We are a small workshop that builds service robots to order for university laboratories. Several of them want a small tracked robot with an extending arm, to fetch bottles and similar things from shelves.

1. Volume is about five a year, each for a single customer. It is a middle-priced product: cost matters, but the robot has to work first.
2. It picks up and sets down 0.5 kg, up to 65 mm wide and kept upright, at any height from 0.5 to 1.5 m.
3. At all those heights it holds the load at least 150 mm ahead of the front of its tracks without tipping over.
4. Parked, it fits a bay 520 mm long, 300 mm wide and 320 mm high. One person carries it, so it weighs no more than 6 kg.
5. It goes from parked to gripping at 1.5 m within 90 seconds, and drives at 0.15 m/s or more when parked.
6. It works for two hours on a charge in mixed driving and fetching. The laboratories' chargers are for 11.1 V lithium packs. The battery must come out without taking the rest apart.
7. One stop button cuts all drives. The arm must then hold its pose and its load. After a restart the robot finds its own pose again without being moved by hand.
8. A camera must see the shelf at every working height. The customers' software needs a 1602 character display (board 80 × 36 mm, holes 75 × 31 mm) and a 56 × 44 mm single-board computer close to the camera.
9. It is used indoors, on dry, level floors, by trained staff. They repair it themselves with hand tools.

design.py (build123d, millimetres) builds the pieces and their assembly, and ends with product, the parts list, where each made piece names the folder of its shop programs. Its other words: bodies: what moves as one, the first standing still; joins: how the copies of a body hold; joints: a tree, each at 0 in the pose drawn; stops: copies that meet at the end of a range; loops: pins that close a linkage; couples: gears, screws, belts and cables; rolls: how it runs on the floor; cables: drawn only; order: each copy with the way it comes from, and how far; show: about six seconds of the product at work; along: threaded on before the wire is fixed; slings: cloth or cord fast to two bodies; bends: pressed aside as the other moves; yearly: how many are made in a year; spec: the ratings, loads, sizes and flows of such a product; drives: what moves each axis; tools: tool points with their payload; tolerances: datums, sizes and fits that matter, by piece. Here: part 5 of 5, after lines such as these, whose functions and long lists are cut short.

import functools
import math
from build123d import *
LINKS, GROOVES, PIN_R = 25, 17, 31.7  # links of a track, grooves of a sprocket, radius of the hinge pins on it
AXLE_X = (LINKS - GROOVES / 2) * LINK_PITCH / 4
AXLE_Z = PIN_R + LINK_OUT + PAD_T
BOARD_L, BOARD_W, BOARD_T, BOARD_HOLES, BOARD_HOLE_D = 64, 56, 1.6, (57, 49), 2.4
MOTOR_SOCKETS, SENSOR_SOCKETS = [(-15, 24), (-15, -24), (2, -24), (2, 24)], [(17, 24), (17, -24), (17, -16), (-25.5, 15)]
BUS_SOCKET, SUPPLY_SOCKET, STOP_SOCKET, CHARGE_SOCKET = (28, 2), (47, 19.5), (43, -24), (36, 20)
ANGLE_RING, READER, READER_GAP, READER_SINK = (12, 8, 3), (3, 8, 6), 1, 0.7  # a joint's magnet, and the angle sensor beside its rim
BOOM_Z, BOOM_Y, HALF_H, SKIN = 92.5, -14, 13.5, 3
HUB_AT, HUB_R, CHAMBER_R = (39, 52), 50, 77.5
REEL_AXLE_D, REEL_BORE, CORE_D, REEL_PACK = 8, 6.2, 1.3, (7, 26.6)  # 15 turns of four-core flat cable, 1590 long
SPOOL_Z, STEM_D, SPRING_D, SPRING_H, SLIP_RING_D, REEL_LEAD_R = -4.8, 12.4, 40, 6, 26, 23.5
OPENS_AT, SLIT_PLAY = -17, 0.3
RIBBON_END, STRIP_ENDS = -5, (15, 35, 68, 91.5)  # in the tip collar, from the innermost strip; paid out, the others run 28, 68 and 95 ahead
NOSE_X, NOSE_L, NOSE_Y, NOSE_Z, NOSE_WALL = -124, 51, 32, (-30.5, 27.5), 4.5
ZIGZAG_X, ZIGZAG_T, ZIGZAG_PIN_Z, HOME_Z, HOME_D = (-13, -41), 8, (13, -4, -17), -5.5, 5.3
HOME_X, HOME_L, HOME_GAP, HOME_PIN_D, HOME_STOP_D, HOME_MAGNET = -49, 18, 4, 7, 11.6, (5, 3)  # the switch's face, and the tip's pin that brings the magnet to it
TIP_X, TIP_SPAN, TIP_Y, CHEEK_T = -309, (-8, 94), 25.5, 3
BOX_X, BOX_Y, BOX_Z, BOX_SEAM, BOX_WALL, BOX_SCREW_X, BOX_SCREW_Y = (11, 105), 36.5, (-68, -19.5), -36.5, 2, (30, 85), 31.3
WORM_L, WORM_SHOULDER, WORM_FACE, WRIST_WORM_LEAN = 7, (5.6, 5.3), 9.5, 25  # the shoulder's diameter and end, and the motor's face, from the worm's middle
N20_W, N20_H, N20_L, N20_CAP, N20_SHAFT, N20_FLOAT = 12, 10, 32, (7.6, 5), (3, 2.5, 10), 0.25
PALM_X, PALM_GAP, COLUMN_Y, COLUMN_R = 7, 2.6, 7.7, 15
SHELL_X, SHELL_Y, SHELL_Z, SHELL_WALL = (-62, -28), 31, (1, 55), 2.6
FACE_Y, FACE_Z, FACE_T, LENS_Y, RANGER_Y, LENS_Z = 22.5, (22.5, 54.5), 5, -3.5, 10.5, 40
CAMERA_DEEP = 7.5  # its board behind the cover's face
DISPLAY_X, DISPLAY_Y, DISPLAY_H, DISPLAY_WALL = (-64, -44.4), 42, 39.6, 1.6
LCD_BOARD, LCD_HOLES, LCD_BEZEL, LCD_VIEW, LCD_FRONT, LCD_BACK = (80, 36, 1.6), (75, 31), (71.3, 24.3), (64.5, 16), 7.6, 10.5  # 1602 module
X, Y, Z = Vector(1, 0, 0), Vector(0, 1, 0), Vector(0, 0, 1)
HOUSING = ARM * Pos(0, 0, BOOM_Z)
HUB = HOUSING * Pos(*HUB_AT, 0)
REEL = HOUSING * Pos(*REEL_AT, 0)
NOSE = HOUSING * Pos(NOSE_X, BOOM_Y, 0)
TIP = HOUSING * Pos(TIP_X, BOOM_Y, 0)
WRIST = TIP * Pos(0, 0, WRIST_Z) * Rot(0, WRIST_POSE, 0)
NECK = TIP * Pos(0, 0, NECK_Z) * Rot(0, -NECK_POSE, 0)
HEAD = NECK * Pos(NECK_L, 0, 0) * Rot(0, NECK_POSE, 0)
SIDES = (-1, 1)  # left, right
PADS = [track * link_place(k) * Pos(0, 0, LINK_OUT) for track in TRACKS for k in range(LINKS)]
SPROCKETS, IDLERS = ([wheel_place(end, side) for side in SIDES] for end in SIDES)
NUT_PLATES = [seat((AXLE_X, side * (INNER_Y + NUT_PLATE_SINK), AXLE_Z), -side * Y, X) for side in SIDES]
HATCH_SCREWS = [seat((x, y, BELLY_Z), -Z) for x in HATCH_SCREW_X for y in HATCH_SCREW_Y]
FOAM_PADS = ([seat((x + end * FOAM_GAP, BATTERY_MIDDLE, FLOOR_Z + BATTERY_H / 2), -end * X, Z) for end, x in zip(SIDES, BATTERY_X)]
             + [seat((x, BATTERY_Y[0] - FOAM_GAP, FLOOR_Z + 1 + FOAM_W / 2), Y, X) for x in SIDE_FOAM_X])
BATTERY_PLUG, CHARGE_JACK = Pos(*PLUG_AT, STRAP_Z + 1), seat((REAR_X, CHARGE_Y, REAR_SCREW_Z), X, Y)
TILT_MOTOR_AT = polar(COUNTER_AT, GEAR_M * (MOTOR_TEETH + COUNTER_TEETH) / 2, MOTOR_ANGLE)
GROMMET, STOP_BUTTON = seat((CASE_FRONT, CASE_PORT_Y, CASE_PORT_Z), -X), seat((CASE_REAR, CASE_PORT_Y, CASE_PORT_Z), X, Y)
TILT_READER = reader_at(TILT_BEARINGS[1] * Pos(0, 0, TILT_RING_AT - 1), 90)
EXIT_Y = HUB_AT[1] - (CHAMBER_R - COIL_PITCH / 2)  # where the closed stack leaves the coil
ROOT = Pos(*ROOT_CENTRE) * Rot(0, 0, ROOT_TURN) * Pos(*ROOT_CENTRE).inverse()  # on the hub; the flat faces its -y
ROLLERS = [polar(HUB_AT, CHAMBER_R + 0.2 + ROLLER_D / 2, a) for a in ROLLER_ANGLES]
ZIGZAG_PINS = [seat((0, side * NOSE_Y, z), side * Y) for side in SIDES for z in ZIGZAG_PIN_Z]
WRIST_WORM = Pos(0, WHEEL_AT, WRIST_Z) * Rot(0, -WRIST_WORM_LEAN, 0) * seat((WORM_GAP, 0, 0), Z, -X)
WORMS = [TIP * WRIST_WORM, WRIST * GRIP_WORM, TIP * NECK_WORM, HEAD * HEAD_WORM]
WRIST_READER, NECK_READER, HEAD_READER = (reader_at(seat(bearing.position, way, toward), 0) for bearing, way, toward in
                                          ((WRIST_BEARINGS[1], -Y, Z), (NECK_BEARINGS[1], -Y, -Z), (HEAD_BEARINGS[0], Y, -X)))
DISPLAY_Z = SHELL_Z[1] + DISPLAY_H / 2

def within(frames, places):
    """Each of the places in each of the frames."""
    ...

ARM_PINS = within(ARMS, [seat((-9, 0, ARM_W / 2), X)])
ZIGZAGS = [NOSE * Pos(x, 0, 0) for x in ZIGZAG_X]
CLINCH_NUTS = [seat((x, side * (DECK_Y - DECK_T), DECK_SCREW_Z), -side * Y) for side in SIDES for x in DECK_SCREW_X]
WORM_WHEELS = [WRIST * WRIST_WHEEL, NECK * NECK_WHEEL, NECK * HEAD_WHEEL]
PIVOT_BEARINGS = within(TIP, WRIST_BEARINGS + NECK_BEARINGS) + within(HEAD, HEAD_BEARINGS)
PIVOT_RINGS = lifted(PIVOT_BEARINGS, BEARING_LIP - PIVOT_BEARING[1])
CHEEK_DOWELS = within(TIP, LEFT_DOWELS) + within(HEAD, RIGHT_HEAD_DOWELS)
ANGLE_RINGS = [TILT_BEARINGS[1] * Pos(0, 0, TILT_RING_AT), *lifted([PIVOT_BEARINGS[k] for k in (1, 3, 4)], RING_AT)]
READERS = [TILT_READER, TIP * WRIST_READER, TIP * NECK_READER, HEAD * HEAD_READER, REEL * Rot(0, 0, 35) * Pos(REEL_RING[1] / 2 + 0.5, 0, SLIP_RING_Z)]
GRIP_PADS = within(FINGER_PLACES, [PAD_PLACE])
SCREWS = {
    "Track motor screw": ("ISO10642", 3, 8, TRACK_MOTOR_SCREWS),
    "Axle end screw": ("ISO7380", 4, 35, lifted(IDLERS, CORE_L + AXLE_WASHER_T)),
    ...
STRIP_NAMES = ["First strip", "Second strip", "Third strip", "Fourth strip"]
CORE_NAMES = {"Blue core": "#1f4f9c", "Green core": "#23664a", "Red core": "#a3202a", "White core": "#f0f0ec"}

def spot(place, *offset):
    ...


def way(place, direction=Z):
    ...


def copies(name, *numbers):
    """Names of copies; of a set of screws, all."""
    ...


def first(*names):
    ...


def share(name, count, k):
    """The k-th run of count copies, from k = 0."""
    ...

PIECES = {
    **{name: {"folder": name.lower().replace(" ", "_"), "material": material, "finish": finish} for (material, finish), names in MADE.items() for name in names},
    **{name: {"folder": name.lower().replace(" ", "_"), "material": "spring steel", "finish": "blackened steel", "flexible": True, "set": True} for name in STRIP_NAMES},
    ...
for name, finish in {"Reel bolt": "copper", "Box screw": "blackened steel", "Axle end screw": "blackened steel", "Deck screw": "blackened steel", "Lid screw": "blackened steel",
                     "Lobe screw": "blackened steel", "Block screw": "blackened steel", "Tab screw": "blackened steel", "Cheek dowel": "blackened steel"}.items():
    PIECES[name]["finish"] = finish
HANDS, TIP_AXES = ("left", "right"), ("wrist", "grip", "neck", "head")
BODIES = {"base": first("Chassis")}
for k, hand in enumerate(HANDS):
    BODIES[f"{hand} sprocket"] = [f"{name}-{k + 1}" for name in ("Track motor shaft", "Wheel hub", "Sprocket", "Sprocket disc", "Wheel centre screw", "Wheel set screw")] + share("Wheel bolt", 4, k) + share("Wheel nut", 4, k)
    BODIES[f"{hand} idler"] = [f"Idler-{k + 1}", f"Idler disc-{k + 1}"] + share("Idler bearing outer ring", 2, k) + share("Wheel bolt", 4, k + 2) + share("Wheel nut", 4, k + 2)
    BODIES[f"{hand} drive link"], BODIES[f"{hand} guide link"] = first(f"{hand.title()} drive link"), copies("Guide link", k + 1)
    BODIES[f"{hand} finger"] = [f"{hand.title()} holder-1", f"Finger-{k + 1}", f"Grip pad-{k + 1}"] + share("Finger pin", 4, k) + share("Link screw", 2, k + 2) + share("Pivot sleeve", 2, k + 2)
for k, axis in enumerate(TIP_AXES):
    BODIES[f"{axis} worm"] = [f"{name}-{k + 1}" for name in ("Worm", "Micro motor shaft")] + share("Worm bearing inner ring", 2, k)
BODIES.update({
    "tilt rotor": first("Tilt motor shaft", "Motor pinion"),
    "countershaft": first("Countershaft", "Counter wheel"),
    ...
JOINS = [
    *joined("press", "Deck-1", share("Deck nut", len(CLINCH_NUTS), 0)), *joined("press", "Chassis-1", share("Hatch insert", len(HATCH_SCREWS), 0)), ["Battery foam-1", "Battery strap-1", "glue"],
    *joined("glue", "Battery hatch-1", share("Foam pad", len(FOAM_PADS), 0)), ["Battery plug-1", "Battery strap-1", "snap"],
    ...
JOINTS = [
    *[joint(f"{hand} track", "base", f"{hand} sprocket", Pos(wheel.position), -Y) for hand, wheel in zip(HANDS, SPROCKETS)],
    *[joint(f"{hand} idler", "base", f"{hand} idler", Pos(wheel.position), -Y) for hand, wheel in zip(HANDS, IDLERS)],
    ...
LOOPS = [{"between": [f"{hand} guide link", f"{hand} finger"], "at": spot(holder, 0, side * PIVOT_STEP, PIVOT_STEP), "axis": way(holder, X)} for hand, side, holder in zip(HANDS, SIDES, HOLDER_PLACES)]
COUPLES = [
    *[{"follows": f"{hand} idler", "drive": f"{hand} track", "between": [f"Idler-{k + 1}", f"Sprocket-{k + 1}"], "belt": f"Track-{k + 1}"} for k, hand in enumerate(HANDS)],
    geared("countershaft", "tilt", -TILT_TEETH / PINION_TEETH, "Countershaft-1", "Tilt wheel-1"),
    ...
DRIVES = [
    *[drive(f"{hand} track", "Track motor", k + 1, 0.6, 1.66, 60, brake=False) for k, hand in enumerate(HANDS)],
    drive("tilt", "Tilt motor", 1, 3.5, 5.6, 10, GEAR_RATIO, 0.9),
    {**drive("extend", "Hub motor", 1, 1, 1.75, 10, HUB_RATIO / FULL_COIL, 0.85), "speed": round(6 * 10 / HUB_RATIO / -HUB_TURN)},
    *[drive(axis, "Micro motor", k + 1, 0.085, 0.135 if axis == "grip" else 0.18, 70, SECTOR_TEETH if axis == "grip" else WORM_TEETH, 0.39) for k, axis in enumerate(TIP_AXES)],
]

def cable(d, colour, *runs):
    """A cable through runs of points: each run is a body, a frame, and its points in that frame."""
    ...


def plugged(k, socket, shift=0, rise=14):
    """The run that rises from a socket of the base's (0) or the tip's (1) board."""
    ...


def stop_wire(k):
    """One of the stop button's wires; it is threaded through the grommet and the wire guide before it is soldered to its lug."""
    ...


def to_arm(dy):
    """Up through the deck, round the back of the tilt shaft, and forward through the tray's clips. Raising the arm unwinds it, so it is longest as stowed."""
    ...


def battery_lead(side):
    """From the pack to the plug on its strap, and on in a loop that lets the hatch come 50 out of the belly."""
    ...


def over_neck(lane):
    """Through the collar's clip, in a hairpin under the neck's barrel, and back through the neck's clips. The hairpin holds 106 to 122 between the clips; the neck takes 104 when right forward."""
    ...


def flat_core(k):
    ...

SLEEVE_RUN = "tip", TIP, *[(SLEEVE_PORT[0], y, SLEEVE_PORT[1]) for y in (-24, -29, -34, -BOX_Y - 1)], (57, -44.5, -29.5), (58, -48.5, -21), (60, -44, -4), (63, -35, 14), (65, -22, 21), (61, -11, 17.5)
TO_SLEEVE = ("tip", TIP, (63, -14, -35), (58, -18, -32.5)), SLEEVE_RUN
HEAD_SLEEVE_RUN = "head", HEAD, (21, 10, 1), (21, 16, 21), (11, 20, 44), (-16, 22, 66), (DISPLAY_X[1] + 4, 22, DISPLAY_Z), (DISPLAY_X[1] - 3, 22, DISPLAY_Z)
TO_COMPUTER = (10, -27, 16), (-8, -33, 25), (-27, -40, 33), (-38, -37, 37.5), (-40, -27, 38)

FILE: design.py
# Rails. 11.1 V: battery, 4.2 A at rated load and 7.7 A at most, by the XT30 pair on its strap to the base board's 8 A fuse and main transistor, whose gate the stop button holds on.
# The charge socket (12.6 V, 2 A) feeds the battery's side of that transistor through a diode. 5 V: each board's converter, 1 A.
# The stop button cuts both boards and its own lamp, and the worms hold tilt, boom, wrist, grip, neck and head without current.
# Base board: bridges 1 and 2 feed the track motors and 3 the tilt motor (1.9 A limit), 4 the hub motor (0.53 A), each by a six-core lead with its encoder;
# the home switch has an input, and the angle sensors of tilt and reel an I2C socket each. Its bus (11.1 V behind a 2 A fuse, ground, two serial lines) passes the slip ring and the flat cable to the tip board.
# Tip board: its bridges feed the grip (0.27 A limit), wrist, neck and head motors (0.36 A) and read their encoders; its I2C sockets feed the angle sensors of wrist and neck, the display
# and, by level shifters, the head computer, which feeds the camera and the head's angle sensor with 3.3 V and takes its orders by radio.
# Each kind of four-way lead has a plug series of its own: JST EH for the bus, ZH for the stop button, PH for I2C.
# After a stop, tilt, wrist, neck and head read their angles at once; the boom then winds in to its switch, and the fingers open to their current limit.
CABLES = [
    *[cable(2.2, colour, *runs) for side, colour in zip(SIDES, ("black", "#b02028")) for runs in battery_lead(side)],
    *[cable(1.4, colour, plugged(0, (CHARGE_SOCKET[0] + side, CHARGE_SOCKET[1])), ("base", Location(), (26, 29 + side, 43), (60, 29 + side, 35), (78, 33 + side, 34), (83, 43, 34 + side)),
            ("base", CHARGE_JACK, (-1.5, 1.5 * side, -22), (0, 1.5 * side, -13))) for side, colour in zip(SIDES, ("#b02028", "black"))],
    *[cable(0.9, colour, *stop_wire(k)) for k, colour in enumerate(("#b02028", "black", "#e8e8e4", "#23805a"))],
    cable(1.4, "black", plugged(0, SENSOR_SOCKETS[1]), ("base", Location(), (8, -2, 45), (46, 23, 36), (78, 29, 32), (88, 38, 33), (99, 37.5, 38)), ("base", TILT_READER, (15, 0, 4.5), (READER[0], 0, 4.5))),
    *[cable(2.5, "black", plugged(0, MOTOR_SOCKETS[1 - k]), ("base", Location(), (-60, 8 + 14 * side, 46), (-76, 2 * side, 40), (-AXLE_X + 6, 2.5 * side, AXLE_Z + 1), (-AXLE_X, 10 * side, AXLE_Z))) for k, side in enumerate(SIDES)],
    cable(2.5, "black", plugged(0, MOTOR_SOCKETS[2]), ("base", Location(), (-38, -19, 47), (-48, -30, 44), (-43, -36.5, TILT_MOTOR_AT[1]), (TILT_MOTOR_AT[0] - 100, -36.5, TILT_MOTOR_AT[1]))),
    cable(2.5, "black", plugged(0, MOTOR_SOCKETS[3]), *to_arm(3.6), ("arm", HOUSING, (-25, 25, -19), (-27, 41, -22), (-17, HUB_AT[1] - 1, -23), (-4.5, HUB_AT[1], -23))),
    cable(2.5, "black", plugged(0, BUS_SOCKET, rise=8), ("base", Location(), (3, 10, 41)), *to_arm(1), ("arm", HOUSING, (-30, 22, -22), (-44, 37, -31)),
          ("arm", REEL, (REEL_LEAD_R + 1, -3, -27), (REEL_LEAD_R, -1.5, -16), (REEL_LEAD_R - 4, -1, -11), (SLIP_RING_D / 2, -1, -10))),
    cable(1.4, "black", plugged(0, SENSOR_SOCKETS[2]), *to_arm(-1.1), ("arm", HOUSING, (-32, 20, -22), (-47, 38, -33)),
          ("arm", REEL, (REEL_LEAD_R + 1, 1, -28), (REEL_LEAD_R, 3.5, -17), (21.5, 4.5, -12)), ("arm", READERS[4], (1.5, -READER[1] / 2, 3.5))),
    cable(2.5, "black", ("reel", REEL, (REEL_PACK[0] + 1.5, 0, SPOOL_Z), (REEL_PACK[0] + 1.5, 0, -2 * CORE_D))),
    *[cable(0.9, "black", plugged(0, SENSOR_SOCKETS[0], dy), *to_arm(dy - 3.3), ("arm", HOUSING, (-70, BOOM_Y + 4 + dy, -16), (-100, BOOM_Y + dy, -12), (-110, BOOM_Y + dy, -7.5)),
            ("arm", NOSE, (2, dy, HOME_Z), (HOME_X + HOME_L, dy, HOME_Z))) for dy in (-0.9, 0, 0.9)],
    *[cable(CORE_D, colour, *flat_core(k)) for k, colour in enumerate(CORE_NAMES.values())],
    cable(2.5, "black", plugged(1, MOTOR_SOCKETS[0]), ("tip", TIP, (44, 12, -36), (30, 2, -31)), ("palm", WRIST, (15, 0, 9), (PALM_X + 2, 0, 10), (N20_CAP[0] / 2, 0, 10))),
    cable(2.5, "black", plugged(1, MOTOR_SOCKETS[1]), ("tip", TIP, (50, -16, -38), (41, -5, -44), (34.5, -3, -56), (33.5, -7, -62.5), (33.5, -13, -64), (32.5, -18, -61)),
          ("tip", WORMS[0], (0, 0, -WORM_FACE - N20_L - 2), (0, 0, -WORM_FACE - N20_L))),
    cable(2.5, "black", plugged(1, MOTOR_SOCKETS[2], rise=10), ("tip", TIP, (71, -19, -40)), TO_SLEEVE[0], SLEEVE_RUN[:-2], ("tip", WORMS[2], (0, -3, -WORM_FACE - N20_L - 14), (0, 0, -WORM_FACE - N20_L - 4), (0, 0, -WORM_FACE - N20_L))),
    cable(1.4, "black", plugged(1, SENSOR_SOCKETS[3]), ("tip", TIP, (34, 16, -34), (18, 21, -24), (11, 23, -17.5)), ("tip", TIP * WRIST_READER, (1.5, -READER[1] / 2, 3.2))),
    cable(1.4, "#1f4f9c", plugged(1, SENSOR_SOCKETS[2]), *TO_SLEEVE, ("tip", TIP, (50, 2, 16), (36, 9, 14), (20, 9.6, 19), (9, 8.6, 24), (2.5, 10, 26)), ("tip", TIP * NECK_READER, (1.5, 0, READER[2]))),
    cable(2.5, "#c8c8cc", plugged(1, MOTOR_SOCKETS[3]), *TO_SLEEVE, *over_neck(2.4), ("head", HEAD, (13, 4, -10)), HEAD_SLEEVE_RUN[:4],
          ("head", HEAD, (11, 17, 42), (-2, 13, 55)), ("head", WORMS[3], (1.5, 0, -WORM_FACE - N20_L - 9), (0, 0, -WORM_FACE - N20_L))),
    cable(1.6, "#b02028", plugged(1, SENSOR_SOCKETS[1]), *TO_SLEEVE, *over_neck(-2.1), ("head", HEAD, (14, 2, -11)), HEAD_SLEEVE_RUN, ("head", HEAD, (DISPLAY_X[0] + LCD_FRONT + 5.2, 22, DISPLAY_Z))),
    cable(6.5, "black", SLEEVE_RUN), cable(6.5, "black", HEAD_SLEEVE_RUN),  # braided sleeves; the leads run bare through the joints
    cable(2.2, "#9a9a9c", plugged(1, SENSOR_SOCKETS[0]), ("tip", TIP, (89, 6, -35), (BOX_X[1] - 2, -8, -32), (114, -20, -27), (110, -32, -8), (90, -32, 10), (70, -17, 14.5)),
          *over_neck(0), ("head", HEAD, (12, -9, -10), (16, -20, 2), *TO_COMPUTER)),
    cable(1.4, "#9a9a9c", ("head", HEAD * HEAD_READER, (1.5, -READER[1] / 2, 4)), ("head", HEAD, (-7.5, -14.5, -11), (-1, -17, -15), (9, -21, -11), (14, -24, 1), *[(x, y, z - 2) for x, y, z in TO_COMPUTER])),
    cable(0.5, "#c87a30", ("head", HEAD, (SHELL_X[0] - FACE_T + CAMERA_DEEP + BOARD_T, 0, 32), (-53, -2, 20), (-46, -4, 12), (SHELL_X[1] - SHELL_WALL - 3.5 - BOARD_T, -4, 12))),
    cable(0.3, "#b8283c", ("hub", HOUSING, (HUB_AT[0], EXIT_Y, 9.9)), ("arm", HOUSING, (OPENS_AT, EXIT_Y, 9.9), (NOSE_X + 6, BOOM_Y, 8.2), (NOSE_X - NOSE_L, BOOM_Y, 8.1)), ("tip", TIP, (TIP_SPAN[1], 0, 8.1), (STRIP_ENDS[3], 0, 8.1))),
]


def put(names, place=Location(), direction=Z, travel=40, **more):
    return {"put": names, "from": way(place, direction), "travel": travel, **more}


def each(name, places, *numbers, direction=Z, travel=30):
    """Copies that go in along their own axes; those that come the same way share a step."""
    steps = {}
    for k in numbers or range(1, len(places) + 1):
        steps.setdefault(tuple(way(places[k - 1], direction)), []).append(f"{name}-{k}")
    return [{"put": names, "from": list(source), "travel": travel} for source, names in steps.items()]


def fasten(name, *numbers):
    return each(name, SCREWS[name][3], *numbers, travel=SCREWS[name][2] + 14)


def group(name, start, *steps):
    return {"group": name, "steps": [{"put": start}, *steps]}


def rings(name, k):
    return [f"{name} bearing outer ring-{k}", f"{name} bearing inner ring-{k}"]


def worm_drive(k):
    """A worm in its bearings, slid on to its micro motor, laid into its bed, and shut in."""
    name, side = f"{TIP_AXES[k]} drive", Y if k == 0 else -Y
    return [group(name, [f"Worm-{k + 1}"], put(rings("Worm", 2 * k + 1), WORMS[k], -Z, 8), put(rings("Worm", 2 * k + 2), WORMS[k], Z, 8), put([f"Micro motor-{k + 1}", f"Micro motor shaft-{k + 1}"], WORMS[k], -Z, 15)),
            put([f"@{name}"], WORMS[k], side), *[put([f"Worm keeper-{max(k, 1)}"], WORMS[k], side, 10)] * (TIP_AXES[k] != "grip")]


def motor_steps(k):
    n = k + 1
    return [{"put": [f"Track motor-{n}", f"Track motor shaft-{n}"], "path": [[0, -17 * SIDES[k], 0], [0, 0, 60]]}, *fasten("Track motor screw", *range(4 * k + 1, 4 * k + 5))]


def wheel_steps(k):
    n, sprocket, idler = k + 1, SPROCKETS[k], IDLERS[k]
    bolts, idler_bolts = range(4 * k + 1, 4 * k + 5), range(4 * k + 9, 4 * k + 13)
    return [
        # The inboard bearing is pressed on to the axle, which stands on its flange. Both then go into the idler: an anvil backs the outboard bearing's inner ring
        # through the disc's bore, and a forked shim on the flange drives the inboard outer ring, so that no force passes the balls.
        group(f"idler {n}", [f"Idler-{n}"], put(rings("Idler", 2 * n), idler)), group(f"idler axle {n}", [f"Idler axle-{n}"], put(rings("Idler", 2 * n - 1), idler)),
        group(f"running gear {n}", [f"Track-{n}"], *each("Tread pad", PADS, *range(LINKS * k + 1, LINKS * n + 1), travel=4), put([f"Sprocket-{n}", f"@idler {n}"], idler, -Z),
              put([f"Wheel hub-{n}"], sprocket, -Z), put([f"Sprocket disc-{n}", f"Idler disc-{n}"], idler), put(share("Wheel nut", 4, k) + share("Wheel nut", 4, k + 2), idler),
              *fasten("Wheel bolt", *bolts, *idler_bolts), *fasten("Wheel centre screw", n), put([f"@idler axle {n}"], idler, -Z)),
        put([f"@running gear {n}"], idler), {"put": [f"Wheel set screw-{n}"], "path": [way(sprocket, 30 * Y), way(sprocket, 40 * Z)]},
        put([f"Nut plate-{n}"], NUT_PLATES[k], travel=6), put([f"Axle washer-{n}"], idler), *fasten("Axle end screw", n),  # drawn up with the idler pulled back and the track taut
    ]


def finger_steps(k):
    hand, n = HANDS[k].title(), k + 1
    return [group(f"finger {n}", [f"{hand} holder-1"], put([f"Finger-{n}"], WRIST, -Z), put(share("Finger pin", 4, k), WRIST, -X), put([f"Grip pad-{n}"], GRIP_PADS[k], travel=10)),
            put(share("Pivot sleeve", 2, k + 2), WRIST, -X), put([f"@finger {n}"], WRIST, SIDES[k] * Y), *fasten("Link screw", 2 * k + 5, 2 * k + 6)]


def cheek(name, bearings, *more):
    return group(name.lower(), first(name), *[put(rings("Pivot", k), PIVOT_BEARINGS[k - 1], travel=8) for k in bearings], *more)


ORDER = [
    {"put": first("Chassis")}, put(share("Hatch insert", len(HATCH_SCREWS), 0), direction=-Z, travel=12), *motor_steps(0), *motor_steps(1), put(first("Base board"), travel=50), *fasten("Board screw", 1, 2, 3, 4),
    *wheel_steps(0), *wheel_steps(1), put(first("Charge socket"), CHARGE_JACK, travel=20), put(first("Charge socket nut"), CHARGE_JACK, -Z, 10),
    group("tilt shaft", first("Tilt shaft"), put(["Tilt arm-2"], direction=Y, travel=60), put(["Tilt arm-1"], direction=-Y, travel=60), *each("Arm pin", ARM_PINS)),
    group("gear plate", first("Gear plate"), put(rings("Tilt", 1), direction=Y), put(first("Countershaft bush"), direction=-Y), put(copies("Gear case dowel", 1, 2), direction=-Y),
          put(first("Tilt motor", "Tilt motor shaft"), direction=Y), *fasten("Tilt motor screw"), put(first("Motor pinion"), direction=-Y)),
    group("countershaft", first("Countershaft"), put(first("Counter wheel"), direction=Y)),
    group("gear case", first("Gear case"), put(["Countershaft bush-2", "Tilt shaft bush-1", "Wire guide-1"], direction=Y), *fasten("Wire guide screw"),
          put(first("Grommet"), GROMMET), put(first("Stop button"), STOP_BUTTON)),
    group("tilt drive", first("Tilt support"), put(rings("Tilt", 2), direction=-Y, travel=12), {"put": ["@tilt shaft"], "path": [[0, -12, 0], [0, 0, 60]]},
          put(first("Joint magnet", "Angle sensor"), direction=Y, travel=12), put(["@gear plate"], direction=-Y, travel=60),
          put(["@countershaft"], direction=-Y), put(first("Tilt wheel"), direction=-Y), put(["@gear case"], direction=-Y), *fasten("Gear case screw")),
    put(["@tilt drive"], travel=70), *fasten("Support screw"), *fasten("Gear plate screw"), *fasten("Gear plate rear screw"),
    group("deck", first("Deck"), *each("Deck nut", CLINCH_NUTS, travel=8)), {"put": ["@deck"], "path": [[0, 0, 10], [-260, 0, 0]]}, *fasten("Deck screw"), put(copies("Deck grommet", 1, 2), travel=6),
    group("tray", first("Housing tray"), put(share("Roller pin", len(ROLLERS), 0), HOUSING), put(first("Hub axle"), HOUSING), *fasten("Hub axle screw", 1), put(first("Hub motor", "Hub motor shaft"), HOUSING, -Z), *fasten("Hub motor screw"),
          put(first("Hub pinion"), HOUSING), put(first("Reel cover"), HOUSING), *fasten("Reel cover screw")),
    put(["@tray"], HOUSING, travel=60), *fasten("Arm screw"),
    group("hub", first("Hub"), put(rings("Hub", 1), HOUSING, -Z), put(rings("Hub", 2), HOUSING), put(copies("Root insert", 1, 2), HUB * ROOT, -Y, 8), put(first("Root clamp"), HUB * ROOT, -Y), *fasten("Root screw")),
    # The boom is woven, sewn and taped on the bench, and its tails go under the clamp with the hub still in the hand. The hub's motor winds it only once the lid is on
    put(["@hub"], HOUSING), put(share("Roller", len(ROLLERS), 0), HOUSING), put(share("Slit guide", 3, 0), HOUSING),
    *[{"put": first(name), "in_place": "wound"} for name in STRIP_NAMES + ["Inner ribbon", "Outer ribbon"]],
    group("reel spring", first("Reel spring drum", "Reel spring arbor"), put(["Angle sensor-5"], HOUSING, travel=8)),
    group("reel", first("Spool"), put(first("Reel magnet"), HOUSING, -Z), put(first("Slip ring rotor", "Slip ring stator"), HOUSING, -Z), put(["@reel spring"], HOUSING, -Z), put(first("Reel axle"), HOUSING),
          {"put": first(*CORE_NAMES), "in_place": "wound"}),
    put(["@reel"], HOUSING), put(first("Housing lid"), HOUSING), *fasten("Lid screw"), *fasten("Lobe screw"), *fasten("Block screw"),
    *fasten("Hub axle screw", 2), *fasten("Reel bolt"), put(first("Reel nut"), HOUSING, -Z, 10),
    group("nose", first("Nose"), put(["Zigzag guide-1"], HOUSING, -X, 60), put(["Zigzag guide-2"], HOUSING, -X, 60), *each("Zigzag pin", within(ZIGZAGS, ZIGZAG_PINS)),
          put(first("Home sensor"), HOUSING, X, 60), put(first("Retractor"), HOUSING)),
    put(["@nose"], HOUSING, -X, 220), *each("Nose screw", SCREWS["Nose screw"][3], travel=70),
    group("collar", first("Sliding collar"), put(first("Collar comb"), HOUSING, -X), *fasten("Comb screw"), put(first("Collar retractor"), HOUSING), put(["Tape hook-1"], HOUSING)),
    put(["@collar"], HOUSING, -X, 160),
    group("gripper", first("Palm"), *each("Worm wheel", WORM_WHEELS, 1, travel=14), put(["Joint magnet-2"], WRIST, Y, 8), *worm_drive(1),
          *[put(first(f"{hand.title()} drive link"), WRIST, side * Y) for hand, side in zip(HANDS, SIDES)],
          put(copies("Guide link", 1, 2), WRIST, -X), put(share("Pivot sleeve", 4, 0), WRIST, -X), put(first("Palm plate"), WRIST, -X), *fasten("Palm screw"), *fasten("Link screw", 1, 2, 3, 4), *finger_steps(0), *finger_steps(1)),
    group("camera", first("Camera cover"), put(first("Camera", "Camera lens", "Ranger window"), HEAD, X), *fasten("Camera screw")),
    group("display", first("Display case"), put(first("Display board", "Display bezel", "Display screen"), HEAD, X), put(first("Display back"), HEAD, X), *fasten("Display screw")),
    group("shell", first("Head shell"), {"put": first("Head computer"), "path": [way(HEAD, -2 * X), way(HEAD, -80 * Y)]}, *fasten("Computer screw"), put(["@camera"], HEAD, -X),
          put(["@display"], HEAD), *fasten("Display foot screw")),
    group("head", first("Head bracket"), *worm_drive(3), put(["@shell"], HEAD, -X), *fasten("Shell screw"), *fasten("Tab screw")),
    cheek("Left head cheek", [5], put(["Angle sensor-4"], READERS[3], travel=8)), cheek("Right head cheek", [6]),
    group("neck", first("Upper neck"), put(first("Lower neck"), NECK, -X), *fasten("Splice screw"), *each("Worm wheel", WORM_WHEELS, 2, 3, travel=14),
          *each("Joint magnet", ANGLE_RINGS, 3, 4, direction=-Z, travel=8), put(["@head"], HEAD, -X + 0.3 * Z, 60),
          put(["@left head cheek"], HEAD, -Y), put(["@right head cheek"], HEAD, Y), *fasten("Head cheek screw"), *each("Cheek dowel", CHEEK_DOWELS, 3, 4), put(first("Head pin"), HEAD, -Y, 50)),
    group("tip collar", first("Tip collar"), put(first("Home magnet"), TIP, X, 8)), put(["@tip collar"], TIP, -X, 160), *fasten("Strip screw"),
    put(["Tape hook-2"], TIP), {"put": first("Nose tape"), "in_place": "threaded"}, {"put": first("Collar tape"), "in_place": "threaded"},
    *worm_drive(0), *worm_drive(2),
    cheek("Box lid", [2], put(["Angle sensor-2"], READERS[1], travel=8)), put(["@box lid"], TIP, -Z, 70), *fasten("Cheek screw", *range(12, 23)),
    put(["@gripper"], TIP * WRIST_WORM, X, 60), put(["@neck"], TIP, Z, 60),
    cheek("Left cheek", [1, 3]), put(["@left cheek"], TIP, -Y), cheek("Right cheek", [4], put(["Angle sensor-3"], READERS[2], travel=8)), put(["@right cheek"], TIP, Y),
    *fasten("Cheek screw", *range(1, 12)), *each("Cheek dowel", CHEEK_DOWELS, 1, 2), *each("Wrist pin", PIVOT_RINGS[:2], direction=-Z), put(first("Neck pin"), TIP, -Y, 60),
    *[{"put": [tie], "in_place": "tied"} for tie in copies("Cable tie", 1, 2)],
    group("box", first("Box"), put(first("Tip board"), TIP, travel=50), *fasten("Board screw", 5, 6, 7, 8)), put(["@box"], TIP, -Z), *fasten("Box screw"),
    group("strap", first("Battery strap"), put(first("Battery foam"), direction=-Z, travel=8)),
    group("hatch", first("Battery hatch"), *each("Foam pad", FOAM_PADS, travel=5), put(first("Battery")), put(["@strap"]), *fasten("Strap screw"), put(first("Battery plug"), travel=10)),
    put(["@hatch"], direction=-Z), *fasten("Hatch screw"),
]

product = {
    "name": "Tracked mobile manipulator with a fold-and-roll boom",
    "yearly": 5,
    "pieces": PIECES, "bodies": BODIES, "joins": JOINS, "joints": JOINTS, "loops": LOOPS, "couples": COUPLES, "drives": DRIVES, "cables": CABLES, "order": ORDER,
    # The controller keeps the boom within STROKE_LOADED with this payload, and within STROKE_EMPTY without it
    "tools": [{"on": "Grip pad-2", "at": spot(WRIST, 0, 0, -75), "payload_kg": 0.5}],
    "slings": [["Inner ribbon-1", "arm", "tip"], ["Outer ribbon-1", "arm", "tip"], ["Nose tape-1", "arm", "collar"], ["Collar tape-1", "collar", "tip"]],
    "stops": [{"joint": "collar", "at": 0, "between": ["Sliding collar-1", "Tip collar-1"]}],
    "bends": [[strip, other] for strip in first(*STRIP_NAMES, "Inner ribbon", "Outer ribbon") for other in first("Hub", "Root clamp") + copies("Root screw")],
    "rolls": {"along": [-1, 0, 0], "wheels": [[f"{hand} track", f"Sprocket-{k + 1}"] for k, hand in enumerate(HANDS)]},
    "show": [
        {"move": {"roll": 200}, "seconds": 1},
        {"move": {"tilt": 68, "neck": 140, "head": 72, "wrist": 16}, "seconds": 1.5},
        {"move": {"extend": 1100, "collar": 325}, "seconds": 2},
        {"move": {"grip": 55}, "seconds": 0.7},
        {"move": {"extend": 150, "collar": 0}, "seconds": 1.5},
    ],
    # The holes of the rollers' pins are drilled through the tray into its lid, with the lid screwed down
    "tolerances": {"together": [["Housing tray", "Housing lid"]]},
    "spec": {"size": [460, None, None], "grams": 5260, "volts": 11.1, "run_hours": 2},
}
